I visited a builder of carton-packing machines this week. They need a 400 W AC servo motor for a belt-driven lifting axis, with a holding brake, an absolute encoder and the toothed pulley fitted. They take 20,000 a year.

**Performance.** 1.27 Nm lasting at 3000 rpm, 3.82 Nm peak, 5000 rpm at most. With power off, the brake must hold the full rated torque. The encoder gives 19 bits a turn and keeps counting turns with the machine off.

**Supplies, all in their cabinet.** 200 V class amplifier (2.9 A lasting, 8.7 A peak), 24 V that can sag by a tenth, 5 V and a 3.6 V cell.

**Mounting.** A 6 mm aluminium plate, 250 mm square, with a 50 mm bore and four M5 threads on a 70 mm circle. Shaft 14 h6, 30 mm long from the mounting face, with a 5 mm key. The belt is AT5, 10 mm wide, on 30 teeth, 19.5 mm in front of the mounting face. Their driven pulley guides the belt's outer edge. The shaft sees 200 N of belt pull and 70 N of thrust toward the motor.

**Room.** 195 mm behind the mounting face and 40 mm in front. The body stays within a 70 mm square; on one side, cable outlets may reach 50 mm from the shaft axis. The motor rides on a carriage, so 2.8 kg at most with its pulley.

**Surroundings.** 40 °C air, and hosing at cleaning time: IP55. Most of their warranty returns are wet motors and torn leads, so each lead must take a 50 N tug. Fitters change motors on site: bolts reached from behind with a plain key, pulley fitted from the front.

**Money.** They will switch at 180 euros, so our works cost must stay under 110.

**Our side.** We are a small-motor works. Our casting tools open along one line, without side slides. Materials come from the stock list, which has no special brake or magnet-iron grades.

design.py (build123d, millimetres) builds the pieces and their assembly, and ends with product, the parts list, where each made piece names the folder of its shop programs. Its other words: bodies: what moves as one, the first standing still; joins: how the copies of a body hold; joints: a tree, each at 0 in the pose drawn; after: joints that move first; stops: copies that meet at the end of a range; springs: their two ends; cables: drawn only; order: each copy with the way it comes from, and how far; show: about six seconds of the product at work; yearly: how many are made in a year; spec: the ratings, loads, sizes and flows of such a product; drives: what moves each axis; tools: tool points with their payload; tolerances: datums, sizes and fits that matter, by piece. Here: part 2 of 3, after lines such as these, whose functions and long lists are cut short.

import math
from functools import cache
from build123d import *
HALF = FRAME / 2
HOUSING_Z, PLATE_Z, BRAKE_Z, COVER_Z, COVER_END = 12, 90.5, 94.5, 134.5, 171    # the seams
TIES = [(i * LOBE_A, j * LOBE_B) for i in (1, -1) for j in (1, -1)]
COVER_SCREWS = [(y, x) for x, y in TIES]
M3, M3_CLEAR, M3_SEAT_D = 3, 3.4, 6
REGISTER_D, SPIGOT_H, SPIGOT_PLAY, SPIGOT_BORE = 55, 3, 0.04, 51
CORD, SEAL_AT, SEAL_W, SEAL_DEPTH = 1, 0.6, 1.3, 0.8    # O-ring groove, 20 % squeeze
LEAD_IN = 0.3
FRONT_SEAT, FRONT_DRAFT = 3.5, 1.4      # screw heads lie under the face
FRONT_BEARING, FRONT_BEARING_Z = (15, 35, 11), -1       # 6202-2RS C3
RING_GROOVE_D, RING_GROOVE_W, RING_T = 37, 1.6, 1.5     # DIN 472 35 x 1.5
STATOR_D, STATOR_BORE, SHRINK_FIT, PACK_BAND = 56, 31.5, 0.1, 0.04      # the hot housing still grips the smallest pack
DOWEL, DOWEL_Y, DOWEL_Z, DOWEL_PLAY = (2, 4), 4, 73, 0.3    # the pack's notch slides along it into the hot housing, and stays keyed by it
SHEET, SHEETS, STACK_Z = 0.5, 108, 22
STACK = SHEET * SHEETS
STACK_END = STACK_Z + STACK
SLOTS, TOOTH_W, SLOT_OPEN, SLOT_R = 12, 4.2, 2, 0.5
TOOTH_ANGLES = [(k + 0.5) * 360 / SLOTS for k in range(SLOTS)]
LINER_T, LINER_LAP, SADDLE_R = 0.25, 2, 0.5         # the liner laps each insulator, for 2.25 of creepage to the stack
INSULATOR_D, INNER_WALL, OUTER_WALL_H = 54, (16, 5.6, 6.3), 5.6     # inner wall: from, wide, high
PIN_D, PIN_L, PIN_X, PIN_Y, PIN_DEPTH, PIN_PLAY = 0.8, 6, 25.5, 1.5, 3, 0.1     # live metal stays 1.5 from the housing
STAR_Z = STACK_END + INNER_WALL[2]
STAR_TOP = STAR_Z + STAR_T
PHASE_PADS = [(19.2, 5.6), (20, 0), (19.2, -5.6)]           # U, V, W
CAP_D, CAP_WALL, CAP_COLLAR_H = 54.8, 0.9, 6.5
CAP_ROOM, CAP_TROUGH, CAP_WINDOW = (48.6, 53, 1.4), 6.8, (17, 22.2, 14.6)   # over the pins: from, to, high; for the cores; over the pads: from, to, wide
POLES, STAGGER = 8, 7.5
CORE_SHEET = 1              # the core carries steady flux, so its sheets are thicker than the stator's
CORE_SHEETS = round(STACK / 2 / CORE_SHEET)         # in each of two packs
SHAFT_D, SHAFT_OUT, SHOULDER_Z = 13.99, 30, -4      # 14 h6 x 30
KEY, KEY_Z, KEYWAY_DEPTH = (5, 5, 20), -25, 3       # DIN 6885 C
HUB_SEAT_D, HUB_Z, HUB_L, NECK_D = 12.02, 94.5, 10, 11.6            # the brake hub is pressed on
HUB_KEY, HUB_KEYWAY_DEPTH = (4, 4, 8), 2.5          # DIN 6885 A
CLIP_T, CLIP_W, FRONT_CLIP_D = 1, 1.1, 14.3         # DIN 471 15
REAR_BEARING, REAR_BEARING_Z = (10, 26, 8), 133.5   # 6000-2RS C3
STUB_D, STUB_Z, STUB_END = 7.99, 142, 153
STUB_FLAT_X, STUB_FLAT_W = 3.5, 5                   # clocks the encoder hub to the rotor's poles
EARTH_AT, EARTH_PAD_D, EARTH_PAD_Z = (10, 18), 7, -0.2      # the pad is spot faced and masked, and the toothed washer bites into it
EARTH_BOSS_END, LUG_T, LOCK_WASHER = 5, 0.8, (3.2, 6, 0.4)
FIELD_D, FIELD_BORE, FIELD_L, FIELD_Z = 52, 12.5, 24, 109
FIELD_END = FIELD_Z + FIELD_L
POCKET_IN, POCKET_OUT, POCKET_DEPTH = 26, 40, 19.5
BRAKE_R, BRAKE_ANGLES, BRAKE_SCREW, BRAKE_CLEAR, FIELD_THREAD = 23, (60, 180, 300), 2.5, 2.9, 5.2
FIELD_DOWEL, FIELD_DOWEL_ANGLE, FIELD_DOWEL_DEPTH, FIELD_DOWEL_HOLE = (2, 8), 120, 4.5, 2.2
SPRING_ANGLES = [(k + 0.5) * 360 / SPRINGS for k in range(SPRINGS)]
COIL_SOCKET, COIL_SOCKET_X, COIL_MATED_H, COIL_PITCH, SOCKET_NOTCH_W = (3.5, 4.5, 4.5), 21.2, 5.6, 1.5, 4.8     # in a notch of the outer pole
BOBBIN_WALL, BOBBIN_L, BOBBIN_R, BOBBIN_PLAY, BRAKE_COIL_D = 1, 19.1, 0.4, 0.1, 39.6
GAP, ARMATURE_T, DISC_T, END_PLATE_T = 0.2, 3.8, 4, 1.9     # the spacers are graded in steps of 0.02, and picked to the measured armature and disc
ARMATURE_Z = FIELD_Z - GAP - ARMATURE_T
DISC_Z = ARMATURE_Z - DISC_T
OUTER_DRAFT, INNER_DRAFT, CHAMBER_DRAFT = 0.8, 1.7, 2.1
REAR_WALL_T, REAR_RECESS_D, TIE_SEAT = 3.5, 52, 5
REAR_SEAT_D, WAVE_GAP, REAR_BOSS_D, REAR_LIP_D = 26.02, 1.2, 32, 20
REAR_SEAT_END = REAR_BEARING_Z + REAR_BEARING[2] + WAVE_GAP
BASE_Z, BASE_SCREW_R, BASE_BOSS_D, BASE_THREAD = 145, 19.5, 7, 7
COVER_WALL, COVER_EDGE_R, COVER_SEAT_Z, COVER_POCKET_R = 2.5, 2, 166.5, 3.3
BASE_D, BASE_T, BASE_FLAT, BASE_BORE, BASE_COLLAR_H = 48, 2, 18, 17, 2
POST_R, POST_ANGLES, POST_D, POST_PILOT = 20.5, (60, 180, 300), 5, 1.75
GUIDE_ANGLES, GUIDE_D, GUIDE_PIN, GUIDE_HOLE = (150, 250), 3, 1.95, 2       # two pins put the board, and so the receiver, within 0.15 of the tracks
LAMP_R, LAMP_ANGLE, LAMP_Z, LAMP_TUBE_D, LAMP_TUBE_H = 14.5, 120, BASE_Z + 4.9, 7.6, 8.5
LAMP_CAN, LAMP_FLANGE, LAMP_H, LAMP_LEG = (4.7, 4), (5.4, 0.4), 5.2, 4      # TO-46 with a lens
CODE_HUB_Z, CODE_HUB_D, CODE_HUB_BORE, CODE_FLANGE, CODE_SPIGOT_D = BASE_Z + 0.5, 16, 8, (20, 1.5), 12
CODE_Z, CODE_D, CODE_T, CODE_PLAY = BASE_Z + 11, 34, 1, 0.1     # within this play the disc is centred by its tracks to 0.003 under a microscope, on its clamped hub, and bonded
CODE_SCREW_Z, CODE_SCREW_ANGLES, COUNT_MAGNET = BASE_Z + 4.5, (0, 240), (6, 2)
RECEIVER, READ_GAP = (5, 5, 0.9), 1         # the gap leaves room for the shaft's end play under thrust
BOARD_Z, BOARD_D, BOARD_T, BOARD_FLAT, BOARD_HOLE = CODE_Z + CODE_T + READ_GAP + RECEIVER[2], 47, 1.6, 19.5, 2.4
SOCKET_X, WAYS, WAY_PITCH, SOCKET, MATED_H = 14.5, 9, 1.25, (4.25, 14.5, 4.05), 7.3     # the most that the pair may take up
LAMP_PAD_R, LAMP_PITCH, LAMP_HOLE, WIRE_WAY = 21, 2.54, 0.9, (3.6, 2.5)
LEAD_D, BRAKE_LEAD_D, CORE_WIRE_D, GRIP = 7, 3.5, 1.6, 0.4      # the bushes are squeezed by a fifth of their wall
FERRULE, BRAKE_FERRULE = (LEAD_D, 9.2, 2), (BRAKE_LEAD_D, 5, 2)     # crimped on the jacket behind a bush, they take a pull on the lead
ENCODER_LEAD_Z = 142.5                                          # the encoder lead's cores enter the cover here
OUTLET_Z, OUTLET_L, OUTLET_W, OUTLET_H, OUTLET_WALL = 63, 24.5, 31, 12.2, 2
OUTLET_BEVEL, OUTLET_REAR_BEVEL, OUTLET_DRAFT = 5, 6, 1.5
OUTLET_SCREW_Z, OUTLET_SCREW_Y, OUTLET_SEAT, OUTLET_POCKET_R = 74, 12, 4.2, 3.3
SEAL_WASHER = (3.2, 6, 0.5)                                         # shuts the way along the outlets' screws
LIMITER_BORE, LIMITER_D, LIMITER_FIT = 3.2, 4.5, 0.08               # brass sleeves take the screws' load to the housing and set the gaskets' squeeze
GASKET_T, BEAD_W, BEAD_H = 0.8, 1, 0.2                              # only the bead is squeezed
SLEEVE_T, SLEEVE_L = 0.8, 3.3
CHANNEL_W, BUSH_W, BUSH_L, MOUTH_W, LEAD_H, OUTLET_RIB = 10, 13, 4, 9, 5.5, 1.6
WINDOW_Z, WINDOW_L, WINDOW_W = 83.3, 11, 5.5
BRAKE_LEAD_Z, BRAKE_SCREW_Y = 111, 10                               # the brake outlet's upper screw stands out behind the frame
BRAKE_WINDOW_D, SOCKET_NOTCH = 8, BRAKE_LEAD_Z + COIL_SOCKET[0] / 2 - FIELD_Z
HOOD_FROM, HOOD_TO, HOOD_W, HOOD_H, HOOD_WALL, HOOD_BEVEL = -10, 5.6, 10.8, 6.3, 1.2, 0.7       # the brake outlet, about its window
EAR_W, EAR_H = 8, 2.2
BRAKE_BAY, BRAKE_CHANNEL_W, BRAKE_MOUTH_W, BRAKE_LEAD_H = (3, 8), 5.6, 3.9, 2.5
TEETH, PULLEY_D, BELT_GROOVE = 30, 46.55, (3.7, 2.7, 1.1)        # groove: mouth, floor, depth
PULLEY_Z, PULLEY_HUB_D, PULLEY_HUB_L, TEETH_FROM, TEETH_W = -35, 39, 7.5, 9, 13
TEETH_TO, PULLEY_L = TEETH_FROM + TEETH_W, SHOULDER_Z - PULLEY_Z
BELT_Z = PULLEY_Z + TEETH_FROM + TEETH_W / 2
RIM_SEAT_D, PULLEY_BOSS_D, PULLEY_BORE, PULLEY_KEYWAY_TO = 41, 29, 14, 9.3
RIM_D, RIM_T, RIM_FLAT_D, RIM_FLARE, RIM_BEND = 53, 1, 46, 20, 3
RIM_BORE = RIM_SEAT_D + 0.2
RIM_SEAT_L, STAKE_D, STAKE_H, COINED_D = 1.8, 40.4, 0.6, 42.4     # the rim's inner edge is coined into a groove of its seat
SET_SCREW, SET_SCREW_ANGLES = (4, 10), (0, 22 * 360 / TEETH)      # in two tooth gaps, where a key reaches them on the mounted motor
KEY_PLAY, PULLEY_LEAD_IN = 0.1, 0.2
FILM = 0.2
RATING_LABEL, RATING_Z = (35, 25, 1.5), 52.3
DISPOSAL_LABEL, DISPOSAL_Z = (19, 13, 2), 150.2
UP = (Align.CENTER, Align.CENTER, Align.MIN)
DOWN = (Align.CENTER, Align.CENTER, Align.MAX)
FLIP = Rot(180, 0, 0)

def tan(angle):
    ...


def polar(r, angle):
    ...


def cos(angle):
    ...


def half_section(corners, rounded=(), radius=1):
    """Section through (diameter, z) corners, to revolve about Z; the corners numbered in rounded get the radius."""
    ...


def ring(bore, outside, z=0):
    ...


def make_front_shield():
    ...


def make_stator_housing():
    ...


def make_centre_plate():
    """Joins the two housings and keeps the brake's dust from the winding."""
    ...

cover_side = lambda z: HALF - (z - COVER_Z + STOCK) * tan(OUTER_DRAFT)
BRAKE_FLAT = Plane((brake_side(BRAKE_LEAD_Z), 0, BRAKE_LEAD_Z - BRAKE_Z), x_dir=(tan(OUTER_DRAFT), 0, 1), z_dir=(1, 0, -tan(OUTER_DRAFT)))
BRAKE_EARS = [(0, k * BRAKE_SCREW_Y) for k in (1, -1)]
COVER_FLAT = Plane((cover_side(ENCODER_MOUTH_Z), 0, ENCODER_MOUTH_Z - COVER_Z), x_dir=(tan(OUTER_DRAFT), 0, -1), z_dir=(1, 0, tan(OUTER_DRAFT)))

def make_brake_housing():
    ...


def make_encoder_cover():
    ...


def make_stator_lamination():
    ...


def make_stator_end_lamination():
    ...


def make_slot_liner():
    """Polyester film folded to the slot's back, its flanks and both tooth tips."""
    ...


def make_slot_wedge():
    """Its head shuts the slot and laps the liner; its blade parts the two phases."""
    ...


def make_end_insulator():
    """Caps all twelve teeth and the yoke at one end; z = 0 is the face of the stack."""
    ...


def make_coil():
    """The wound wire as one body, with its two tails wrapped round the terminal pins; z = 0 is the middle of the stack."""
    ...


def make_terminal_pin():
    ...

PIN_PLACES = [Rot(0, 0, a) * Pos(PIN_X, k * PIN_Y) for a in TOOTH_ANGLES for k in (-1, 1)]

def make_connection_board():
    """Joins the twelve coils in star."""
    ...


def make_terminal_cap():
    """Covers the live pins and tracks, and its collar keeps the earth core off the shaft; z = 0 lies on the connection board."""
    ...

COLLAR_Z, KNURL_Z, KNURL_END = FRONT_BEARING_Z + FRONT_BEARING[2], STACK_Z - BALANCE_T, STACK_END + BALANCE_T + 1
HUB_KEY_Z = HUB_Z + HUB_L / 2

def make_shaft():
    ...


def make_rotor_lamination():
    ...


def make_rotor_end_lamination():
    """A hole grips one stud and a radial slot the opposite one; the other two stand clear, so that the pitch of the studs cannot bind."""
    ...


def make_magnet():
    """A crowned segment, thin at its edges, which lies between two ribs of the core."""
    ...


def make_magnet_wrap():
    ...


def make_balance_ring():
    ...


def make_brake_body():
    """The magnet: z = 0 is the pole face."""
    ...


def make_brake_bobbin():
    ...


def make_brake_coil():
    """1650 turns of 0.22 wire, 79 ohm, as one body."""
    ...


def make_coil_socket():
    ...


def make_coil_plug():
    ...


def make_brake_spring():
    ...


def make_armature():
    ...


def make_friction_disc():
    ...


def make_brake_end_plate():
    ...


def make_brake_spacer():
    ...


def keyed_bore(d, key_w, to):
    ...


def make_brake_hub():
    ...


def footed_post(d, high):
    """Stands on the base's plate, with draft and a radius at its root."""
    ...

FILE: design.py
def make_encoder_base():
    """Carries the lamp under the code disc and the board above it."""
    post_h, seat = BOARD_Z - BASE_Z, LAMP_Z + LAMP_FLANGE[1] - BASE_Z
    with BuildPart() as p:
        with BuildSketch():
            Circle(BASE_D / 2)
            with Locations((BASE_FLAT, 0)):
                Rectangle(BASE_D, BASE_D, align=(Align.MIN, Align.CENTER), mode=Mode.SUBTRACT)
        extrude(amount=BASE_T, taper=1)
        revolve(half_section([(0, 0), (REAR_LIP_D - 0.1, 0), (REAR_LIP_D - 0.1, LEAD_IN - BASE_COLLAR_H), (REAR_LIP_D - 0.7, -BASE_COLLAR_H), (0, -BASE_COLLAR_H)]), Axis.Z)
        with Locations((0, 0, -BASE_COLLAR_H)):
            Cone(BASE_BORE / 2, BASE_BORE / 2 + 0.1, BASE_COLLAR_H + BASE_T, align=UP, mode=Mode.SUBTRACT)
        with PolarLocations(POST_R, len(POST_ANGLES), POST_ANGLES[0]):
            add(footed_post(POST_D, post_h))
            Cone(1.5, 1.35, post_h - 7.5, align=UP, mode=Mode.SUBTRACT)
            with Locations((0, 0, post_h)):
                Cone(POST_PILOT / 2 - 0.06, POST_PILOT / 2, 6, align=DOWN, mode=Mode.SUBTRACT)
        with Locations(*[polar(POST_R, a) for a in GUIDE_ANGLES]):
            add(footed_post(GUIDE_D, post_h))
            with Locations((0, 0, post_h)):
                Cylinder(GUIDE_PIN / 2, BOARD_T, align=UP)
            with Locations((0, 0, post_h + BOARD_T)):
                Cone(GUIDE_PIN / 2, GUIDE_PIN / 2 - LEAD_IN, 2 * LEAD_IN, align=UP)
        with Locations(*[(0, k * BASE_SCREW_R) for k in (1, -1)]):
            Hole(M3_CLEAR / 2)
        with PolarLocations(LAMP_R, 1, LAMP_ANGLE):
            add(footed_post(LAMP_TUBE_D, LAMP_TUBE_H))
            Cone(LAMP_FLANGE[0] / 2 + 0.2, LAMP_FLANGE[0] / 2 + 0.1, seat, align=UP, mode=Mode.SUBTRACT)
            Hole(LAMP_CAN[0] / 2 + 0.05)
            # way out for the lamp's wires
            Box(BASE_D / 2, *WIRE_WAY, align=(Align.MIN, Align.CENTER, Align.MIN), mode=Mode.SUBTRACT)
    return p.part


CODE_HUB_L = CODE_Z + CODE_T - CODE_HUB_Z
CODE_HUB_OUTLINE = [(CODE_SPIGOT_D - 0.6, CODE_HUB_L), (CODE_SPIGOT_D, CODE_HUB_L - LEAD_IN), (CODE_SPIGOT_D, CODE_HUB_L - CODE_T), (CODE_FLANGE[0], CODE_HUB_L - CODE_T),
                    (CODE_FLANGE[0], CODE_HUB_L - CODE_T - CODE_FLANGE[1]), (CODE_HUB_D, CODE_HUB_L - CODE_T - CODE_FLANGE[1]), (CODE_HUB_D, LEAD_IN), (CODE_HUB_D - 0.6, 0)]


def make_encoder_hub():
    deep, pocket = STUB_END - CODE_HUB_Z, COUNT_MAGNET[0] + 0.1
    with BuildPart() as p:
        revolve(half_section([*CODE_HUB_OUTLINE, (CODE_HUB_BORE + 2 * LEAD_IN, 0), (CODE_HUB_BORE, LEAD_IN), (CODE_HUB_BORE, deep), (0, deep),
                              (0, CODE_HUB_L - COUNT_MAGNET[1]), (pocket, CODE_HUB_L - COUNT_MAGNET[1]), (pocket, CODE_HUB_L)]), Axis.Z)
        with Locations(*[Rot(0, 0, a) * Pos(0, 0, CODE_SCREW_Z - CODE_HUB_Z) * Rot(0, 90, 0) for a in CODE_SCREW_ANGLES]):
            Cylinder(M3 / 2, CODE_HUB_D, align=UP, mode=Mode.SUBTRACT)
    return p.part


def make_code_disc():
    with BuildPart() as p:
        extrude(ring(CODE_SPIGOT_D + CODE_PLAY, CODE_D), CODE_T)
    return p.part


def make_counting_magnet():
    with BuildPart() as p:
        Cylinder(COUNT_MAGNET[0] / 2, COUNT_MAGNET[1], align=UP)
        chamfer(p.edges().filter_by(GeomType.CIRCLE), 0.15)
    return p.part


def make_lamp():
    (can, high), (flange, thick) = LAMP_CAN, LAMP_FLANGE
    with BuildPart() as p:
        with BuildSketch(Plane.XZ):
            with BuildLine():
                Polyline((0, LAMP_H), (0, 0), (flange / 2, 0), (flange / 2, thick), (can / 2, thick), (can / 2, high), (2, high))
                TangentArc((0, LAMP_H), (2, high), tangent=(1, 0))
            make_face()
        revolve(axis=Axis.Z)
        with GridLocations(LAMP_PITCH, 1, 2, 1):
            Box(0.5, 0.5, LAMP_LEG, align=DOWN)
    return p.part


def make_receiver():
    """Its glass faces -Z;"""
    with BuildPart() as p:
        Box(*RECEIVER, align=DOWN)
    return p.part


LAMP_PADS = [(Rot(0, 0, LAMP_ANGLE) * Pos(LAMP_PAD_R, k * LAMP_PITCH / 2)).position for k in (1, -1)]


def make_encoder_board():
    with BuildPart() as p:
        with BuildSketch():
            Circle(BOARD_D / 2)
            with Locations((BOARD_FLAT, 0)):
                Rectangle(BOARD_D, BOARD_D, align=(Align.MIN, Align.CENTER), mode=Mode.SUBTRACT)
        extrude(amount=BOARD_T)
        with Locations(*[polar(POST_R, a) for a in POST_ANGLES]):
            Hole(BOARD_HOLE / 2)
        with Locations(*[polar(POST_R, a) for a in GUIDE_ANGLES]):
            Hole(GUIDE_HOLE / 2)
        with Locations(*LAMP_PADS):
            Hole(LAMP_HOLE / 2)
    return p.part


def plug_outline(play):
    """The plug's nose, with the rib that keys it."""
    with BuildSketch(Plane.XY.offset(0.8)) as s:
        Rectangle(2.4 + play, WAYS * WAY_PITCH + 1 + play)
        with Locations((-1.2, 0)):
            Rectangle(1 + play, 4 + play)
    return s.sketch


def make_encoder_socket():
    with BuildPart() as p:
        Box(*SOCKET, align=UP)
        extrude(plug_outline(0), SOCKET[2], mode=Mode.SUBTRACT)
    return p.part


def make_encoder_plug():
    with BuildPart() as p:
        extrude(plug_outline(0), SOCKET[2] - 0.8)
        with Locations((0, 0, SOCKET[2])):
            Box(4, WAYS * WAY_PITCH + 1.25, MATED_H - SOCKET[2], align=UP)
        with Locations((0, 0, MATED_H)):
            with GridLocations(1, WAY_PITCH, 1, WAYS):
                Hole(0.5, 1.5)
    return p.part


# ================================================================ outlets: z = 0 lies on the gasket, X runs rearward from the front, but forward on the encoder cover
OUTLET_SCREWS = [(OUTLET_SCREW_Z - OUTLET_Z, k * OUTLET_SCREW_Y) for k in (1, -1)]


@cache
def outlet_hood(wall):
    """The hood's outer body, or with a wall the room under it."""
    length, width, high, lean = OUTLET_L - 2 * wall, OUTLET_W - 2 * wall, OUTLET_H - wall, 0.6 * wall
    with BuildPart() as p:
        with BuildSketch():
            with Locations((OUTLET_L / 2, 0)):
                RectangleRounded(length, width, 2 - wall / 2)
        extrude(amount=high, taper=OUTLET_DRAFT)
        with BuildSketch(Plane.YZ):
            Polygon((width / 2, 0), (width / 2, high - OUTLET_BEVEL + lean), (width / 2 - OUTLET_BEVEL + lean, high), (OUTLET_BEVEL - lean - width / 2, high),
                    (-width / 2, high - OUTLET_BEVEL + lean), (-width / 2, 0), align=None)
        extrude(amount=OUTLET_L, mode=Mode.INTERSECT)
        with BuildSketch(Plane.XZ):
            end, bevel = OUTLET_L - wall, OUTLET_REAR_BEVEL - lean
            with BuildLine():
                FilletPolyline((0, high), (end - bevel, high), (end, high - bevel), (end, 0), radius=4 - wall)
                Polyline((end, 0), (0, 0), (0, high))
            make_face()
        extrude(amount=OUTLET_W, both=True, mode=Mode.INTERSECT)
    return p.part


def arch(width, high):
    """The round-topped mouth for the lead, across X."""
    with BuildSketch(Plane.YZ) as s:
        Trapezoid(width + 0.3, high, 90 - OUTLET_DRAFT, align=(Align.CENTER, Align.MIN))
        with Locations((0, high)):
            Circle(width / 2)
    return s.sketch


def outlet_pockets():
    with BuildSketch(Plane.XY.offset(OUTLET_SEAT)) as s:
        with Locations(*[(x, y + math.copysign(4, y)) for x, y in OUTLET_SCREWS]):
            SlotCenterToCenter(8, 2 * OUTLET_POCKET_R, rotation=90)
    return s.sketch


@cache
def outlet_room():
    """All that is hollow under the hood: the mouth, the bay of the bush, the channel for the cores, and two pockets each side of it."""
    bay, rib = OUTLET_WALL + BUSH_L, OUTLET_RIB
    boss = OUTLET_SCREWS[0][0] + OUTLET_POCKET_R + rib
    with BuildPart() as p:
        with BuildSketch():
            Rectangle(bay, BUSH_W, align=(Align.MIN, Align.CENTER))
            Rectangle(OUTLET_L, CHANNEL_W, align=(Align.MIN, Align.CENTER))
            with GridLocations(1, BUSH_W + 2 * rib + 10, 1, 2):
                Rectangle(bay, 10, align=(Align.MIN, Align.CENTER))
            with Locations((boss, 0)):
                Rectangle(OUTLET_L, BUSH_W, align=(Align.MIN, Align.CENTER))
                with GridLocations(1, BUSH_W + 2 * rib + 10, 1, 2):
                    Rectangle(OUTLET_L, 10, align=(Align.MIN, Align.CENTER))
        extrude(amount=OUTLET_H, taper=1)
        add(outlet_hood(OUTLET_WALL), mode=Mode.INTERSECT)
        extrude(arch(MOUTH_W, LEAD_H), OUTLET_WALL + 1, dir=(1, 0, 0))
    return p.part


def make_power_outlet():
    with BuildPart() as p:
        add(outlet_hood(0))
        add(outlet_room(), mode=Mode.SUBTRACT)
        extrude(outlet_pockets(), OUTLET_H, taper=-OUTLET_DRAFT, mode=Mode.SUBTRACT)
        with Locations(*OUTLET_SCREWS):
            Hole((LIMITER_D - LIMITER_FIT) / 2)
    return p.part


def bead(x_from, x_to, width):
    """The sealing bead on a gasket, by its middle line."""
    with BuildSketch(Plane.XY.offset(GASKET_T)) as s:
        with Locations(((x_from + x_to) / 2, 0)):
            RectangleRounded(x_to - x_from + BEAD_W, width + BEAD_W, BEAD_W)
            RectangleRounded(x_to - x_from - BEAD_W, width - BEAD_W, BEAD_W / 4, mode=Mode.SUBTRACT)
    return s.sketch


def make_outlet_gasket():
    """Seals the hood, and its sleeve lines the window that the cores pass."""
    window = Pos(WINDOW_Z - OUTLET_Z, 0)
    with BuildPart() as p:
        with BuildSketch():
            with Locations((OUTLET_L / 2, 0)):
                RectangleRounded(OUTLET_L, OUTLET_W, 2)
            with Locations(*OUTLET_SCREWS):
                Circle(LIMITER_D / 2, mode=Mode.SUBTRACT)
        extrude(amount=GASKET_T)
        extrude(bead(OUTLET_WALL / 2, OUTLET_L - OUTLET_WALL / 2, BUSH_W + OUTLET_RIB), BEAD_H)
        with BuildSketch():
            with Locations(window):
                SlotOverall(WINDOW_L, WINDOW_W, rotation=90)
        extrude(amount=-SLEEVE_L, taper=1)
        with BuildSketch(Plane.XY.offset(-SLEEVE_L)):
            with Locations(window):
                SlotOverall(WINDOW_L - 2 * SLEEVE_T, WINDOW_W - 2 * SLEEVE_T, rotation=90)
        extrude(amount=SLEEVE_L + GASKET_T, taper=-1, mode=Mode.SUBTRACT)
    return p.part


def make_power_bush():
    """Fills the mouth and the bay behind it, and grips the lead when the hood is screwed down."""
    with BuildPart() as p:
        extrude(arch(MOUTH_W + 0.2, LEAD_H), OUTLET_WALL + 1, dir=(1, 0, 0))
        with BuildSketch(Plane.YZ.offset(OUTLET_WALL + 0.1)):
            Trapezoid(BUSH_W, OUTLET_H - OUTLET_WALL + 0.2, 89, align=(Align.CENTER, Align.MIN))
        extrude(amount=BUSH_L - 0.1)
        with BuildSketch(Plane.YZ):
            with Locations((0, LEAD_H)):
                Circle((LEAD_D - GRIP) / 2)
        extrude(amount=OUTLET_L, mode=Mode.SUBTRACT)
    return p.part


# the brake outlet: x = 0 lies on its window
BRAKE_BAY_X = HOOD_FROM + HOOD_WALL


def brake_outlet_outline():
    with BuildSketch() as s:
        with Locations((HOOD_FROM, 0)):
            RectangleRounded(HOOD_TO - HOOD_FROM, HOOD_W, 1, align=(Align.MIN, Align.CENTER))
    return s.sketch


def brake_ears():
    with BuildSketch() as s:
        SlotCenterToCenter(2 * BRAKE_SCREW_Y, EAR_W, rotation=90)
    return s.sketch


@cache
def brake_outlet_room():
    """The mouth, the bay of the bush, and the channel for the ferrule and the two cores."""
    with BuildPart() as p:
        with BuildSketch():
            with Locations((BRAKE_BAY_X, 0)):
                Rectangle(*BRAKE_BAY, align=(Align.MIN, Align.CENTER))
                Rectangle(HOOD_TO - HOOD_WALL - BRAKE_BAY_X, BRAKE_CHANNEL_W, align=(Align.MIN, Align.CENTER))
        extrude(amount=HOOD_H - HOOD_WALL, taper=1)
        extrude(arch(BRAKE_MOUTH_W, BRAKE_LEAD_H).moved(Pos(HOOD_FROM, 0)), HOOD_WALL + 1, dir=(1, 0, 0))
    return p.part


def make_brake_outlet():
    with BuildPart() as p:
        extrude(brake_outlet_outline(), HOOD_H, taper=OUTLET_DRAFT)
        chamfer(p.edges().group_by(Axis.Z)[-1], HOOD_BEVEL)
        extrude(brake_ears(), EAR_H, taper=OUTLET_DRAFT)
        add(brake_outlet_room(), mode=Mode.SUBTRACT)
        with Locations(*BRAKE_EARS):
            Hole((LIMITER_D - LIMITER_FIT) / 2)
    return p.part


def make_brake_gasket():
    """Its sleeve lines the window, and is wide enough for the coil's plug."""
    with BuildPart() as p:
        extrude(brake_outlet_outline(), GASKET_T)
        extrude(brake_ears(), GASKET_T)
        extrude(bead(BRAKE_BAY_X + BRAKE_BAY[0] / 2, HOOD_TO - BEAD_W + 0.3, HOOD_W - 2 * BEAD_W + 0.6), BEAD_H)
        with BuildSketch():
            Circle(BRAKE_WINDOW_D / 2)
        extrude(amount=-SLEEVE_L, taper=1)
        with BuildSketch(Plane.XY.offset(-SLEEVE_L)):
            Circle(BRAKE_WINDOW_D / 2 - SLEEVE_T)
        extrude(amount=SLEEVE_L + GASKET_T, taper=-1, mode=Mode.SUBTRACT)
        with Locations(*BRAKE_EARS):
            Hole(LIMITER_D / 2)
    return p.part


def make_brake_bush():
    """Fills the bay, and grips the lead when the hood is screwed down."""
    with BuildPart() as p:
        with BuildSketch(Plane.YZ.offset(BRAKE_BAY_X + 0.1)):
            Trapezoid(BRAKE_BAY[1] + 0.1, HOOD_H - HOOD_WALL + 0.2, 89, align=(Align.CENTER, Align.MIN))
            with Locations((0, BRAKE_LEAD_H)):
                Circle((BRAKE_LEAD_D - GRIP) / 2, mode=Mode.SUBTRACT)
        extrude(amount=BRAKE_BAY[0] - 0.2)
    return p.part


def make_brake_plug():
    """M8 plug with three pins and a screwed sleeve, its wire end at z = 0."""
    with BuildPart() as p:
        revolve(half_section([(0, 0), (6, 0), (8.5, 8), (8.5, 17), (10, 17), (10, 26), (8, 26), (8, 32), (6.6, 32), (6.6, 27), (0, 27)]), Axis.Z)
        with Locations((0, 0, 26)):
            with PolarLocations(1.5, 3):
                Cylinder(0.5, 5.5, align=UP)
        Hole(BRAKE_LEAD_D / 2 + 0.05, 3)
    return p.part


def make_earth_lug():
    """Ring terminal, with its barrel along +X."""
    with BuildPart() as p:
        with BuildSketch():
            Circle(2.9)
            Rectangle(6, 3, align=(Align.MIN, Align.CENTER))
            Circle(1.6, mode=Mode.SUBTRACT)
        extrude(amount=LUG_T)
        with BuildSketch(Plane.YZ.offset(4.5)):
            with Locations((0, 1.6)):
                Circle(1.6)
        extrude(amount=4.5)
        with BuildSketch(Plane.YZ.offset(6)):
            with Locations((0, 1.6)):
                Circle(CORE_WIRE_D / 2)
        extrude(amount=3, mode=Mode.SUBTRACT)
    return p.part


def label(length, width, radius):
    with BuildPart() as p:
        with BuildSketch():
            RectangleRounded(length, width, radius)
        extrude(amount=FILM)
    return p.part


def make_rating_label():
    return label(*RATING_LABEL)


def make_disposal_label():
    return label(*DISPOSAL_LABEL)


# ================================================================ pulley: z = 0 is the outer face of the hub
@cache
def pulley_teeth():
    mouth, floor, depth = BELT_GROOVE
    r = PULLEY_D / 2
    with BuildSketch() as groove:
        Polygon((r - depth, floor / 2), (r - depth, -floor / 2), (r + depth, floor / 2 - mouth), (r + depth, mouth - floor / 2), align=None)
        fillet(groove.vertices().group_by(Axis.X)[0], 0.5)
    with BuildSketch() as s:
        Circle(r)
        with PolarLocations(0, TEETH):
            add(groove.sketch, mode=Mode.SUBTRACT)
        fillet([v for v in s.vertices() if math.hypot(v.X, v.Y) > r - 0.01], 0.4)
    return s.sketch


def make_pulley():
    groove, seat = TEETH_TO + STAKE_H, TEETH_TO + RIM_SEAT_L
    with BuildPart() as p:
        revolve(half_section([(0, 0), (PULLEY_HUB_D - 2, 0), (PULLEY_HUB_D - 0.4, 0.8), (PULLEY_HUB_D, 0.8), (PULLEY_HUB_D, PULLEY_HUB_L), (RIM_SEAT_D, PULLEY_HUB_L),
                              (RIM_SEAT_D, TEETH_TO), (STAKE_D, TEETH_TO), (STAKE_D, groove), (RIM_SEAT_D, groove), (RIM_SEAT_D, seat),
                              (PULLEY_BOSS_D, seat), (PULLEY_BOSS_D, PULLEY_L - 0.5), (PULLEY_BOSS_D - 1, PULLEY_L), (0, PULLEY_L)]), Axis.Z)
        extrude(pulley_teeth().moved(Pos(0, 0, TEETH_FROM)), TEETH_W)
        extrude(keyed_bore(PULLEY_BORE, KEY[0] + KEY_PLAY, PULLEY_KEYWAY_TO), PULLEY_L, mode=Mode.SUBTRACT)
        with Locations((0, 0, PULLEY_L)):
            Cone(PULLEY_BORE / 2, PULLEY_BORE / 2 + PULLEY_LEAD_IN, PULLEY_LEAD_IN, align=DOWN, mode=Mode.SUBTRACT)
        with Locations(*[Rot(0, 0, a) * Pos(0, 0, BELT_Z - PULLEY_Z) * Rot(0, 90, 0) for a in SET_SCREW_ANGLES]):
            Cylinder(SET_SCREW[0] / 2, PULLEY_D, align=UP, mode=Mode.SUBTRACT)
    return p.part


RIM_RISE = (RIM_D - RIM_FLAT_D) / 2 * tan(RIM_FLARE)


def pulley_rim(staked):
    edge = RIM_T / cos(RIM_FLARE)
    inner = [(COINED_D, RIM_T), (COINED_D, STAKE_H), (STAKE_D, STAKE_H)] if staked else [(RIM_BORE, RIM_T)]
    with BuildPart() as p:
        revolve(half_section([(inner[-1][0], 0), (RIM_FLAT_D, 0), (RIM_D, RIM_RISE), (RIM_D, RIM_RISE + edge), (RIM_FLAT_D - 2 * RIM_T * tan(RIM_FLARE / 2), RIM_T), *inner],
                             (1, 4), RIM_BEND), Axis.Z)
    return p.part


def make_pulley_rim():
    return pulley_rim(True)


# ================================================================ standard parts
def screw(d, length, head, high, key):
    """Socket screw: the head stands on z = 0, the shank points to -Z."""
    with BuildPart() as p:
        revolve(half_section([(0, -length), (0.77 * d, -length), (d, 0.12 * d - length), (d, 0), (head, 0), (head, 0.9 * high), (0.91 * head, high), (0, high)]), Axis.Z)
        with BuildSketch(Plane.XY.offset(high)):
            RegularPolygon(key / 2, 6, major_radius=False)
        extrude(amount=-0.55 * high, mode=Mode.SUBTRACT)
    return p.part


def pan_screw(d, length, head, high, tip=0.77):
    with BuildPart() as p:
        revolve(half_section([(0, -length), (tip * d, -length), (d, (1 - tip) * d * 0.6 - length), (d, 0), (head, 0), (head, high), (0, high)], (5,), 0.55 * high), Axis.Z)
        with BuildSketch(Plane.XY.offset(high)):
            Rectangle(d, d / 4)
            Rectangle(d / 4, d)
        extrude(amount=-0.55 * high, mode=Mode.SUBTRACT)
    return p.part


def set_screw(d, length):
    with BuildPart() as p:
        revolve(half_section([(0, -length), (0.77 * d, -length), (d, 0.12 * d - length), (d, 0), (0, 0)]), Axis.Z)
        with BuildSketch():
            RegularPolygon(d / 4, 6, major_radius=False)
        extrude(amount=-d / 2, mode=Mode.SUBTRACT)
    return p.part


def inner_ring(bore, outside, width):
    with BuildPart() as p:
        extrude(ring(bore, bore + 0.32 * (outside - bore)), width)
    return p.part


def outer_ring(bore, outside, width):
    """Outer ring, with the balls and the two seals as one body."""
    lip, land = bore + 0.32 * (outside - bore) + 0.1, outside - 0.27 * (outside - bore)
    with BuildPart() as p:
        revolve(half_section([(lip, 0.3), (land, 0.3), (land, 0), (outside - 0.6, 0), (outside, 0.3), (outside, width - 0.3), (outside - 0.6, width), (land, width),
                              (land, width - 0.3), (lip, width - 0.3)]), Axis.Z)
    return p.part


def circlip(groove, band, thick):
    """Retaining ring with two eyes; a negative band lies inside its groove, in a bore."""
    eye = groove / 2 + 0.75 * band + math.copysign(0.3, band)
    with BuildPart() as p:
        with BuildSketch():
            add(ring(*sorted((groove, groove + 2 * band))))
            with Locations(*[polar(eye, 180 + k * math.degrees(2.2 / eye)) for k in (1, -1)]):
                Circle(1.4)
                Circle(0.7, mode=Mode.SUBTRACT)
            Rectangle(groove, 1.2, align=(Align.MAX, Align.CENTER), mode=Mode.SUBTRACT)
        extrude(amount=thick)
    return p.part


def o_ring(bore):
    with BuildPart() as p:
        Torus((bore + CORD) / 2, CORD / 2)
    return p.part


def make_wave_washer():
    """Three waves, drawn as steps, pressed to the gap behind the rear bearing."""
    t = 0.3
    with BuildPart() as p:
        for k in range(6):
            with BuildSketch(Plane.XZ.rotated((0, 0, 60 * k))):
                with Locations((11.75, k % 2 * (WAVE_GAP - t))):
                    Rectangle(2, t, align=(Align.CENTER, Align.MIN))
            revolve(axis=Axis.Z, revolution_arc=60)
        with PolarLocations(11.75, 6):
            Box(1.9, t, WAVE_GAP, align=UP)
    return p.part


def key(width, high, length, round_ends):
    """Parallel key: it lies on x = 0, from z = 0 to its length."""
    with BuildPart() as p:
        with BuildSketch(Plane.YZ):
            with Locations((0, length / 2)):
                SlotOverall(length, width, rotation=90)
            if round_ends == 1:
                Rectangle(width, width, align=(Align.CENTER, Align.MIN))
        extrude(amount=high)
    return p.part


def washer(bore, outside, thick):
    with BuildPart() as p:
        extrude(ring(bore, outside), thick)
    return p.part


def dowel(d, length):
    with BuildPart() as p:
        Cylinder(d / 2, length, align=UP)
        chamfer(p.edges().filter_by(GeomType.CIRCLE), 0.2)
    return p.part


# ================================================================ assembly
MOTOR = Plane((0, 0, HALF), x_dir=(0, 1, 0), z_dir=(1, 0, 0)).location


def at(z, x=0, y=0, turn=0):
    return MOTOR * Rot(0, 0, turn) * Pos(x, y, z)


def side(z, r, y=0, turn=0):
    """A place on the side of the motor, its Z pointing outward and its X rearward."""
    return at(z, r, y, turn) * Plane((0, 0, 0), x_dir=(0, 0, 1), z_dir=(1, 0, 0)).location


def point(x, y, z):
    return [round(z, 3), round(x, 3), round(y + HALF, 3)]


def way(x, y, z):
    return [round(z, 3), round(x, 3), round(y, 3)]


SEAL_Z = SEAL_AT + SEAL_W / 2
OUTLET_X = HALF + GASKET_T
LEAD_X, LUG_TURN = OUTLET_X + LEAD_H, 165
LUG_Z = PLATE_Z + EARTH_PAD_Z - LOCK_WASHER[2]
BRAKE_GASKET = Pos(0, 0, BRAKE_Z) * BRAKE_FLAT.location
BRAKE_OUTLET = BRAKE_GASKET * Pos(0, 0, GASKET_T)
ENCODER_GASKET = Pos(0, 0, COVER_Z) * COVER_FLAT.location
ENCODER_OUTLET = ENCODER_GASKET * Pos(0, 0, GASKET_T)
HOODS = [side(OUTLET_Z, HALF), MOTOR * ENCODER_GASKET]      # of the power lead and the encoder lead, by their gaskets

BRAKE_PLUG_X, BRAKE_PLUG_Y, BRAKE_PLUG_Z = 37, 5 - HALF, 105
OUTLET_SEATS = [*[side(OUTLET_SCREW_Z, OUTLET_X + OUTLET_SEAT, k * OUTLET_SCREW_Y) for k in (1, -1)], *[MOTOR * BRAKE_OUTLET * Pos(*ear, EAR_H) for ear in BRAKE_EARS],
                *[MOTOR * ENCODER_OUTLET * Pos(*spot, OUTLET_SEAT) for spot in OUTLET_SCREWS]]
PACKS = [at(STACK_Z), at(STACK_END) * FLIP]
MAGNET_ANGLES = [k * 360 / POLES + (row - 0.5) * STAGGER for row in (0, 1) for k in range(POLES)]

if __name__ == "__main__":
    stator_lamination, rotor_lamination, liner, insulator = make_stator_lamination(), make_rotor_lamination(), make_slot_liner(), make_end_insulator()
    coil, pin, magnet, balance_ring = make_coil(), make_terminal_pin(), make_magnet(), make_balance_ring()
    spring, spacer, seal = make_brake_spring(), make_brake_spacer(), o_ring(REGISTER_D - 2 * CORD)
    seal_washer, brake_screw = washer(*SEAL_WASHER), screw(BRAKE_SCREW, 8, 4.5, 2.5, 2)
    wedge, rotor_end, ear_screw = make_slot_wedge(), make_rotor_end_lamination(), screw(M3, 8, 5.7, 1.65, 2)
    limiter, brake_limiter = (washer(LIMITER_BORE, LIMITER_D, GASKET_T + seat) for seat in (OUTLET_SEAT, EAR_H))
    outlet_gasket, power_outlet, power_bush, lead_ferrule = make_outlet_gasket(), make_power_outlet(), make_power_bush(), washer(*FERRULE)
    m3 = {length: screw(3, length, 5.5, 3, 2.5) for length in (16, 40, 45)}
    pan = {length: pan_screw(3, length, 5.6, 2.4) for length in (6, 8, 10)}
    plate_screw, board_screw, hub_screw, pulley_screw = screw(BRAKE_SCREW, 14, 4.7, 1.4, 1.5), pan_screw(2.2, 6.5, 4.2, 1.8, 0.2), set_screw(3, 4), set_screw(*SET_SCREW)
    assembly = Compound(children=[
        at(HOUSING_Z) * make_stator_housing(),  # Stator housing-1
        at(0) * make_front_shield(),  # Front shield-1
        at(PLATE_Z) * make_centre_plate(),  # Centre plate-1
        at(BRAKE_Z) * make_brake_housing(),  # Brake housing-1
        at(COVER_Z) * make_encoder_cover(),  # Encoder cover-1
        *[at(z) * seal for z in (HOUSING_Z + SEAL_Z, BRAKE_Z + SEAL_Z, COVER_Z + SEAL_Z)],  # Joint seal
        at(PLATE_Z - SEAL_Z) * o_ring(STATOR_D - 2 * CORD),  # Stator seal-1
        *[at(FRONT_SEAT, x, y) * FLIP * m3[16] for x, y in TIES],  # Front screw
        *[at(COVER_Z - TIE_SEAT, x, y) * m3[45] for x, y in TIES],  # Tie screw
        *[at(COVER_SEAT_Z, x, y) * m3[40] for x, y in COVER_SCREWS],  # Cover screw
        *[at(STACK_Z + k * SHEET) * stator_lamination for k in range(SHEETS - 1)],  # Stator lamination
        at(STACK_END - SHEET) * make_stator_end_lamination(),  # Stator end lamination-1
        side(DOWEL_Z, HALF - DOWEL[1], DOWEL_Y) * dowel(*DOWEL),  # Stator dowel-1
        *[at(STACK_Z - LINER_LAP, turn=k * 360 / SLOTS) * liner for k in range(SLOTS)],  # Slot liner
        *[at(STACK_Z - LINER_LAP, turn=k * 360 / SLOTS) * wedge for k in range(SLOTS)],  # Slot wedge
        *[at(z) * end * insulator for z, end in ((STACK_Z, FLIP), (STACK_END, Rot()))],  # End insulator
        *[at(STACK_Z + STACK / 2, turn=a) * coil for a in TOOTH_ANGLES],  # Coil
        *[at(STACK_END + OUTER_WALL_H - PIN_DEPTH) * place * pin for place in PIN_PLACES],  # Terminal pin
        at(STAR_Z) * make_connection_board(),  # Connection board-1
        at(STAR_TOP) * make_terminal_cap(),  # Terminal cap-1
        at(LUG_Z, *EARTH_AT) * washer(*LOCK_WASHER),  # Earth lock washer-1
        at(LUG_Z, *EARTH_AT) * Rot(0, 0, LUG_TURN) * FLIP * make_earth_lug(),  # Earth lug-1
        at(LUG_Z - LUG_T, *EARTH_AT) * FLIP * pan[6],  # Earth screw-1
        at(0) * make_shaft(),  # Shaft-1
        *[place * Pos(0, 0, k * CORE_SHEET) * rotor_lamination for place in PACKS for k in range(CORE_SHEETS - 1)],  # Rotor lamination
        *[place * Pos(0, 0, STACK / 2 - CORE_SHEET) * rotor_end for place in PACKS],  # Rotor end lamination
        *[at(STACK_Z + k // POLES * STACK / 2, turn=a) * magnet for k, a in enumerate(MAGNET_ANGLES)],  # Magnet
        at(STACK_Z) * make_magnet_wrap(),  # Magnet wrap-1
        *[at(z) * balance_ring for z in (KNURL_Z, STACK_END)],  # Balance ring
        at(FRONT_BEARING_Z) * inner_ring(*FRONT_BEARING),  # Front bearing inner ring-1
        at(FRONT_BEARING_Z) * outer_ring(*FRONT_BEARING),  # Front bearing outer ring-1
        at(COLLAR_Z) * circlip(RING_GROOVE_D, -3.2, RING_T),  # Bearing retaining ring-1
        at(FRONT_BEARING_Z - CLIP_T) * circlip(FRONT_CLIP_D, 2, CLIP_T),  # Shaft circlip-1
        at(REAR_BEARING_Z) * inner_ring(*REAR_BEARING),  # Rear bearing inner ring-1
        at(REAR_BEARING_Z) * outer_ring(*REAR_BEARING),  # Rear bearing outer ring-1
        at(REAR_SEAT_END - WAVE_GAP) * make_wave_washer(),  # Wave washer-1
        at(HUB_KEY_Z - HUB_KEY[2] / 2, HUB_SEAT_D / 2 - HUB_KEYWAY_DEPTH) * key(*HUB_KEY, 2),  # Hub key-1
        at(HUB_Z) * make_brake_hub(),  # Brake hub-1
        at(FIELD_Z) * make_brake_body(),  # Brake body-1
        at(FIELD_Z + POCKET_DEPTH - BOBBIN_L) * make_brake_bobbin(),  # Brake bobbin-1
        at(FIELD_Z + POCKET_DEPTH - BOBBIN_L) * make_brake_coil(),  # Brake coil-1
        at(FIELD_END - FIELD_DOWEL_DEPTH, BRAKE_R, turn=FIELD_DOWEL_ANGLE) * dowel(*FIELD_DOWEL),  # Brake dowel-1
        side(BRAKE_LEAD_Z, COIL_SOCKET_X) * make_coil_socket(),  # Coil socket-1
        side(BRAKE_LEAD_Z, COIL_SOCKET_X) * make_coil_plug(),  # Coil plug-1
        *[at(FIELD_Z - GAP, BRAKE_R, turn=a) * spring for a in SPRING_ANGLES],  # Brake spring
        at(ARMATURE_Z) * make_armature(),  # Armature-1
        at(DISC_Z) * make_friction_disc(),  # Friction disc-1
        at(DISC_Z - END_PLATE_T) * make_brake_end_plate(),  # Brake end plate-1
        *[at(DISC_Z, BRAKE_R, turn=a) * spacer for a in BRAKE_ANGLES],  # Brake spacer
        *[at(DISC_Z - END_PLATE_T, BRAKE_R, turn=a) * FLIP * plate_screw for a in BRAKE_ANGLES],  # End plate screw
        *[at(FIELD_END + REAR_WALL_T, BRAKE_R, turn=a) * brake_screw for a in BRAKE_ANGLES],  # Brake screw
        at(BASE_Z) * make_encoder_base(),  # Encoder base-1
        *[at(BASE_Z + BASE_T, 0, k * BASE_SCREW_R) * pan[8] for k in (1, -1)],  # Base screw
        at(LAMP_Z, LAMP_R, turn=LAMP_ANGLE) * Rot(0, 0, 90) * make_lamp(),  # Encoder lamp-1
        at(CODE_HUB_Z) * make_encoder_hub(),  # Encoder hub-1
        *[side(CODE_SCREW_Z, r + 4, turn=a) * hub_screw for r, a in zip((STUB_FLAT_X, STUB_D / 2), CODE_SCREW_ANGLES)],  # Hub set screw
        at(CODE_Z) * make_code_disc(),  # Code disc-1
        at(CODE_Z + CODE_T - COUNT_MAGNET[1]) * make_counting_magnet(),  # Counting magnet-1
        at(BOARD_Z) * make_encoder_board(),  # Encoder board-1
        at(BOARD_Z, LAMP_R, turn=LAMP_ANGLE) * make_receiver(),  # Encoder receiver-1
        *[at(BOARD_Z + BOARD_T, POST_R, turn=a) * board_screw for a in POST_ANGLES],  # Board screw
        at(BOARD_Z + BOARD_T, SOCKET_X) * make_encoder_socket(),  # Encoder socket-1
        at(BOARD_Z + BOARD_T, SOCKET_X) * make_encoder_plug(),  # Encoder plug-1
        *[hood * outlet_gasket for hood in HOODS],  # Outlet gasket
        *[hood * Pos(0, 0, GASKET_T) * power_outlet for hood in HOODS],  # Power outlet
        *[hood * Pos(0, 0, GASKET_T) * power_bush for hood in HOODS],  # Power bush
        *[hood * Pos(OUTLET_WALL + BUSH_L, 0, GASKET_T + LEAD_H) * Rot(0, 90, 0) * lead_ferrule for hood in HOODS],  # Lead ferrule
        *[hood * Pos(*spot) * limiter for hood in HOODS for spot in OUTLET_SCREWS],  # Outlet sleeve
        MOTOR * BRAKE_GASKET * make_brake_gasket(),  # Brake gasket-1
        MOTOR * BRAKE_OUTLET * make_brake_outlet(),  # Brake outlet-1
        MOTOR * BRAKE_OUTLET * make_brake_bush(),  # Brake bush-1
        MOTOR * BRAKE_OUTLET * Pos(BRAKE_BAY_X + BRAKE_BAY[0], 0, BRAKE_LEAD_H) * Rot(0, 90, 0) * washer(*BRAKE_FERRULE),  # Brake ferrule-1
        *[MOTOR * BRAKE_GASKET * Pos(ear) * brake_limiter for ear in BRAKE_EARS],  # Brake outlet sleeve
        *[seat * seal_washer for seat in OUTLET_SEATS],  # Sealing washer
        *[seat * Pos(0, 0, SEAL_WASHER[2]) * pan[10] for seat in OUTLET_SEATS[:2] + OUTLET_SEATS[4:]],  # Outlet screw
        *[seat * Pos(0, 0, SEAL_WASHER[2]) * ear_screw for seat in OUTLET_SEATS[2:4]],  # Brake outlet screw
        at(BRAKE_PLUG_Z, BRAKE_PLUG_X, BRAKE_PLUG_Y) * make_brake_plug(),  # Brake plug-1
        side(RATING_Z, HALF, turn=90) * make_rating_label(),  # Rating label-1
        side(DISPOSAL_Z, cover_side(DISPOSAL_Z), turn=90) * Rot(0, OUTER_DRAFT, 0) * make_disposal_label(),  # Disposal label-1
        at(KEY_Z, SHAFT_D / 2 - KEYWAY_DEPTH) * key(*KEY, 1),  # Shaft key-1
        at(PULLEY_Z) * make_pulley(),  # Pulley-1
        at(PULLEY_Z + TEETH_TO) * make_pulley_rim(),  # Pulley rim-1
        *[side(BELT_Z, r + SET_SCREW[1], turn=a) * pulley_screw for r, a in zip((SHAFT_D / 2 - KEYWAY_DEPTH + KEY[1], SHAFT_D / 2), SET_SCREW_ANGLES)],  # Pulley set screw
    ])


# ================================================================ product
def copies(name, count, first=1):
    return [f"{name}-{k}" for k in range(first, first + count)]


def made(name, material, finish, **more):
    return {name: {"folder": name.lower().replace(" ", "_"), "material": material, "finish": finish, **more}}


def bought(name, what, **more):
    return {name: {"bought": what, **more}}


def cable(d, finish, *stations):
    """Stations are (place, direction) in motor coordinates."""
    return {"d": d, "finish": finish, "through": [["frame", point(*place), way(*heading)] for place, heading in stations]}


REAR, FRONT, LEADS, LABELS = way(0, 0, 1), way(0, 0, -1), way(1, 0, 0), way(0, 1, 0)
BRAKE_OUT, COVER_OUT = way(*BRAKE_FLAT.z_dir), way(*COVER_FLAT.z_dir)


def put(names, source=REAR, travel=30):
    return {"put": [names] if isinstance(names, str) else names, "from": source, "travel": travel}


def outward(angle):
    return way(*polar(1, angle), 0)


def group(name, first, *steps):
    return {"group": name, "steps": [{"put": [first]}, *steps]}


def pack(name, sheets, source):
    return group(name, sheets[0], *[put(sheet, source, 5) for sheet in sheets[1:]])


def wound(name):
    return {"put": [name], "in_place": "wound"}


STATOR_SHEETS, MAGNETS = [*copies("Stator lamination", SHEETS - 1), "Stator end lamination-1"], copies("Magnet", 2 * POLES)
ROTOR_PACKS = [[*copies("Rotor lamination", CORE_SHEETS - 1, 1 + k * (CORE_SHEETS - 1)), f"Rotor end lamination-{k + 1}"] for k in (0, 1)]
ROTOR_SHEETS = ROTOR_PACKS[0] + ROTOR_PACKS[1]
BLACK, STEEL = "#151517 paint", "blackened steel"
FRONT_TYPE, REAR_TYPE = "BEARING 6202-2RS C3", "BEARING 6000-2RS C3"
JACKET_END, RISER_X, LOOP_R, LOOP_Z = 72, 20.6, 20.5, 87
CORE_Z = STAR_TOP + CORE_WIRE_D / 2
IN, BACK, AHEAD = (-1, 0, 0), (0, 0, 1), (0, 0, -1)
PLUG_TOP = BOARD_Z + BOARD_T + MATED_H
in_brake_outlet = lambda x, y=0: tuple((BRAKE_OUTLET * Pos(x, y, BRAKE_LEAD_H)).position)
in_encoder_outlet = lambda x, y=0, up=0: tuple((ENCODER_OUTLET * Pos(x, y, LEAD_H + up)).position)
BRAKE_JACKET_END = BRAKE_BAY_X + BRAKE_BAY[0] + BRAKE_FERRULE[2] + 1       # the jacket keeps the cores off the ferrule's edge
LUG_END = [a + b for a, b in zip(EARTH_AT, polar(8, LUG_TURN))]

# Rails: the amplifier, the 24 V supply, their fuses, the brake relay and the stop button stand in the machine's cabinet.
#   U, V, W: amplifier, 200 V class, which limits the current to 2.9 A lasting and 8.7 A peak; power lead, 0.75 mm2 cores, to the connection board and its twelve coils.
#   PE: fourth core of the power lead, to the earth lug on its own screw in the centre plate. It is long enough to screw the lug on with the plate off, and lies shut in round the terminal cap's collar.
#   24 V DC, 0.3 A: brake relay with its surge suppressor; two-core brake lead, anchored in its outlet and plugged into the socket of the brake coil.
#   5 V, 0.15 A at most: amplifier; encoder lead, with the clock and data pairs, to the encoder board, which guards itself against swapped leads and feeds the lamp.
#   3.6 V, 20 uA at rest: cell on the amplifier; encoder lead, to the turn counter, through a diode that keeps it from being charged.
#   The stop button takes the torque off the amplifier and opens the brake relay, so that the springs hold the shaft.
# The power and encoder leads are drawn cut short; whole, they are 500 long and end in four-way and nine-way plugs, sealed to IP67.
# The power lead is drawn swung outward; in the machine it turns off along the side, within 41 of the axis
cables = [
    cable(LEAD_D, "black rubber", ((LEAD_X, 0, JACKET_END), AHEAD), ((LEAD_X, 0, OUTLET_Z - 1), AHEAD), ((43.4, 0, 48.5), (0.6, 0, -0.8)),
          ((68, 0, 38.5), (1, 0, -0.08)), ((100, 0, 44), (0.94, 0, 0.33))),
    *[cable(CORE_WIRE_D, colour, ((LEAD_X + dx, y * CORE_WIRE_D * 0.7, JACKET_END), BACK), ((HALF + 1, y * CORE_WIRE_D, CORE_Z - 0.3), (-1, 0, 0.15)),
            ((CAP_D / 2, y * CORE_WIRE_D, CORE_Z), IN), ((CAP_WINDOW[1] + 1, y * CORE_WIRE_D, CORE_Z), IN), *ends)
      for colour, dx, y, ends in (
          ("red plastic", 0, 1.5, [((*PHASE_PADS[0], CORE_Z), (-0.3, 1, 0))]), ("white plastic", 1.6, 0.5, [((*PHASE_PADS[1], CORE_Z), IN)]),
          ("black plastic", -1.6, -0.5, [((*PHASE_PADS[2], CORE_Z), (-0.2, -1, 0))]))],
    cable(CORE_WIRE_D, "green plastic", ((LEAD_X, -1.7, JACKET_END), BACK), ((HALF + 1, -1.5 * CORE_WIRE_D, CORE_Z - 0.3), (-1, 0, 0.15)),
          ((CAP_D / 2, -1.5 * CORE_WIRE_D, CORE_Z), (-1, 0, 0.1)), ((22.4, -2.7, 86.6), (-0.8, -0.3, 0.45)),
          *[((*polar(LOOP_R, a), LOOP_Z), (*polar(1, a - 90), 0)) for a in (-40, -90, -140, -190, -235)],
          ((*LUG_END, LUG_Z - 1.6), (*polar(-1, LUG_TURN), 0))),
    cable(BRAKE_LEAD_D, "black rubber", (in_brake_outlet(BRAKE_JACKET_END), AHEAD), (in_brake_outlet(HOOD_FROM), AHEAD), ((35, -11, 91), (0.1, -1, 0)), ((35.4, -14.8, 91), (0.1, -1, 0)),
          ((BRAKE_PLUG_X, BRAKE_PLUG_Y, BRAKE_PLUG_Z - 3), BACK), ((BRAKE_PLUG_X, BRAKE_PLUG_Y, BRAKE_PLUG_Z + 3), BACK)),
    *[cable(1, "yellow plastic", (in_brake_outlet(BRAKE_JACKET_END, -y), BACK), ((HALF - 1, y, BRAKE_LEAD_Z), IN), ((COIL_SOCKET_X + COIL_MATED_H - 1.5, y, BRAKE_LEAD_Z), IN))
      for y in (COIL_PITCH / 2, -COIL_PITCH / 2)],
    *[cable(0.6, "copper", ((COIL_SOCKET_X, y, BRAKE_LEAD_Z), IN), ((BRAKE_COIL_D / 2, y, BRAKE_LEAD_Z), IN)) for y in (COIL_PITCH / 2, -COIL_PITCH / 2)],
    cable(LEAD_D, "black rubber", (in_encoder_outlet(JACKET_END - OUTLET_Z), BACK), (in_encoder_outlet(0), BACK), ((28.8, 0, 182.8), (-0.7, 0, 0.7)), ((9, 0, 191), IN), ((-25, 0, 191), IN)),
    # ways 1 to 9, from the side of the labels: 5 V, 0 V, clock pair, data pair, cell pair, shield
    *[cable(0.9, colour, (in_encoder_outlet(JACKET_END - OUTLET_Z, row, -layer), AHEAD), ((HALF + 1, row, ENCODER_LEAD_Z + layer), IN),
            ((RISER_X + 3, row, ENCODER_LEAD_Z + layer), IN), ((RISER_X, y * 0.8, ENCODER_LEAD_Z + 4.5), (0, y / 20, 1)), ((RISER_X, y, BOARD_Z), BACK), ((RISER_X, y, PLUG_TOP), BACK),
            (((RISER_X + SOCKET_X) / 2, y, PLUG_TOP + 3), IN), ((SOCKET_X, y, PLUG_TOP), AHEAD), ((SOCKET_X, y, PLUG_TOP - 1.5), AHEAD))
      for k, name in enumerate(("red", "black", "blue", "white", "yellow", "green", "orange", "brown", "grey")) for colour, y, row, layer in [(name + " plastic", (WAYS // 2 - k) * WAY_PITCH, (1 - k // 3) * 1.5, (k % 3 - 1) * 1.2)]],
    *[cable(0.8, colour, (tuple((Rot(0, 0, LAMP_ANGLE) * Pos(LAMP_R, k * LAMP_PITCH / 2, LAMP_Z - LAMP_LEG + 0.4)).position), (*polar(1, LAMP_ANGLE), 0)),
            (tuple((Rot(0, 0, LAMP_ANGLE) * Pos(LAMP_PAD_R - 3.2, k * LAMP_PITCH / 2, LAMP_Z - LAMP_LEG + 0.4)).position), (*polar(1, LAMP_ANGLE), 0)),
            ((pad.X, pad.Y, LAMP_Z), BACK), ((pad.X, pad.Y, BOARD_Z + BOARD_T), BACK)) for colour, k, pad in zip(("red plastic", "black plastic"), (1, -1), LAMP_PADS)],
]

product = {
    "name": "400 W AC servo motor with brake, absolute encoder and timing pulley",
    "yearly": 20000,
    "pieces": {
        **made("Front shield", "aluminium A380", BLACK),
        **made("Stator housing", "aluminium 6063-T6", BLACK),
        **made("Centre plate", "aluminium A380", BLACK),
        **made("Brake housing", "aluminium A380", BLACK),
        **made("Encoder cover", "aluminium A380", BLACK),
        **made("Stator lamination", "electrical steel M400-50A", "steel"),
        **made("Stator end lamination", "electrical steel M400-50A", "steel"),
        **made("Slot liner", "PET", "#e8e2c8 plastic", flexible=True),
        **made("Slot wedge", "PBT-GF30 V0", "#e4dfd0 plastic"),
        **made("End insulator", "PBT-GF30 V0", "#e4dfd0 plastic"),
        **made("Connection board", "FR4", "green"),
        **made("Terminal cap", "PBT-GF30 V0", "#e4dfd0 plastic"),
        **made("Shaft", "steel C45", "steel"),
        **made("Rotor lamination", "steel DC01", "steel"),
        **made("Rotor end lamination", "steel DC01", "steel"),
        **made("Balance ring", "brass C260", "brass"),
        **made("Brake hub", "sintered steel", STEEL),
        **made("Brake body", "sintered steel", "steel"),
        **made("Brake bobbin", "PBT-GF30", "#e4dfd0 plastic"),
        **made("Brake spring", "spring steel", "steel"),
        **made("Armature", "steel DC01", "zinc steel"),
        **made("Friction disc", "bakelite", "#5a4632 plastic"),
        **made("Brake end plate", "steel DC01", "zinc steel"),
        **made("Brake spacer", "free-cutting steel 11SMnPb30", "zinc steel"),
        **made("Encoder base", "PBT-GF30", "#2a2622 plastic"),
        **made("Encoder hub", "aluminium 6061-T6", "aluminium"),
        **made("Encoder board", "FR4", "green"),
        **made("Power outlet", "PA6-GF30 V0", "#151517 plastic"),
        **made("Outlet gasket", "rubber NBR", "black rubber"),
        **made("Power bush", "rubber NBR", "black rubber"),
        **made("Brake outlet", "PA6-GF30 V0", "#151517 plastic"),
        **made("Brake gasket", "rubber NBR", "black rubber"),
        **made("Brake bush", "rubber NBR", "black rubber"),
        **made("Rating label", "PET", "#cfd0d2 plastic"),
        **made("Disposal label", "PET", "white plastic"),
        **made("Pulley", "sintered steel", STEEL),
        **made("Pulley rim", "steel DC01", STEEL, set=True),
        **bought("Coil", "enamelled copper winding wire 0.53, class F, 47 turns", material="copper", finish="copper", grams=13),
        **bought("Brake coil", "enamelled copper winding wire 0.22, 1650 turns, 24 V 7.3 W", material="copper", finish="copper", grams=60),
        **bought("Terminal pin", "tinned brass solder pin 0.8 x 6", material="brass", finish="tin"),
        **bought("Magnet", "NdFeB N38SH arc magnet, nickel plated", material="NdFeB", finish="nickel", grams=4.5),
        **bought("Magnet wrap", "glass fibre and epoxy banding tape 0.1", material="glass fibre", finish="#c9c29a plastic", grams=1),
        # clearance C3 leaves the balls free once the inner rings are pressed on and warm
        **bought("Front bearing inner ring", FRONT_TYPE, material="steel"), **bought("Front bearing outer ring", FRONT_TYPE, material="steel"),
        **bought("Rear bearing inner ring", REAR_TYPE, material="steel"), **bought("Rear bearing outer ring", REAR_TYPE, material="steel"),
        **bought("Bearing retaining ring", "DIN 472 retaining ring 35 x 1.5", material="spring steel", finish=STEEL, flexible=True),
        **bought("Shaft circlip", "DIN 471 circlip 15 x 1", material="spring steel", finish=STEEL, flexible=True),
        **bought("Wave washer", "wave spring washer for a 26 bearing, 0.3 thick, free height 2.4, 40 N", material="spring steel", finish="steel", flexible=True),
        **bought("Joint seal", "ORING 53x1", material="rubber NBR"), **bought("Stator seal", "ORING 54x1", material="rubber NBR"),
        **bought("Shaft key", "DIN 6885 C parallel key 5 x 5 x 20", material="steel C45", finish="steel"),
        **bought("Hub key", "DIN 6885 A parallel key 4 x 4 x 8", material="steel C45", finish="steel"),
        **bought("Code disc", "chrome-on-glass nonius code disc 34 x 12 x 1, 256 lines at radius 14.5", material="glass", finish="clear", grams=2),
        **bought("Counting magnet", "MAGNET 6x2"),       # magnetised across its diameter
        **bought("Encoder lamp", "iC-TL85 infrared LED, TO-46 with collimating lens, 20 mA", material="steel", finish="nickel", grams=0.3),
        **bought("Encoder receiver", "iC-PN3356 phased-array nonius photo chip, glass-lidded optoQFN32", material="glass", finish="black plastic", grams=0.1),
        **bought("Coil socket", "two-way socket, 1.5 pitch, 1 A, 125 C", material="PPS", finish="#efe9d8 plastic", grams=0.1),
        **bought("Coil plug", "two-way keyed plug, 1.5 pitch, 1 A, 125 C", material="PPS", finish="white plastic", grams=0.1),
        **bought("Encoder socket", "nine-way latching socket, 1.25 pitch, 1 A, 105 C", material="PA6", finish="#efe9d8 plastic", grams=0.4),
        **bought("Encoder plug", "nine-way latching plug, 1.25 pitch, 1 A, 105 C", material="PBT", finish="white plastic", grams=0.3),
        **bought("Brake plug", "M8 three-pole screwed plug for washdown, IP67, 100 C, moulded on the brake lead", material="PA6", finish="black plastic", grams=5),
        **bought("Earth lug", "crimp ring terminal M3, 1.25 mm2, earth", material="copper", finish="tin"),
        # the housing, brake, outlet and set screws get thread locker, which also seals the outlets' threads
        **bought("Front screw", "ISO4762 M3x16"), **bought("Tie screw", "ISO4762 M3x45"), **bought("Cover screw", "ISO4762 M3x40", finish=STEEL),
        **bought("Brake screw", "ISO4762 M2.5x8"), **bought("End plate screw", "ISO7380 M2.5x14"), **bought("Earth screw", "ISO7045 M3x6"),
        **bought("Base screw", "ISO7045 M3x8"), **bought("Outlet screw", "ISO7045 M3x10"), **bought("Brake outlet screw", "ISO7380 M3x8"),
        **bought("Board screw", "TAPPING 2.2x6.5"),
        **bought("Hub set screw", "ISO4026 M3x4"), **bought("Pulley set screw", "ISO4026 M4x10", finish=STEEL),
        **bought("Stator dowel", "ISO2338 2x4"), **bought("Brake dowel", "ISO2338 2x8"),
        **bought("Earth lock washer", "DIN 6797 A toothed washer 3.2 x 6 x 0.4, drawn as pressed flat", material="spring steel", finish="zinc steel"),
        **bought("Sealing washer", "aluminium sealing washer 3.2 x 6 x 0.5", material="aluminium", finish="aluminium"),
        **bought("Outlet sleeve", "knurled compression limiter for M3, 4.5 x 5", material="brass", finish="brass"),
        **bought("Brake outlet sleeve", "knurled compression limiter for M3, 4.5 x 3", material="brass", finish="brass"),
        **bought("Brake ferrule", "crimp ferrule for a 3.5 cable, 5 x 2", material="brass", finish="tin"),
        **bought("Lead ferrule", "crimp ferrule for a 7 cable, 9.2 x 2", material="brass", finish="tin"),
    },
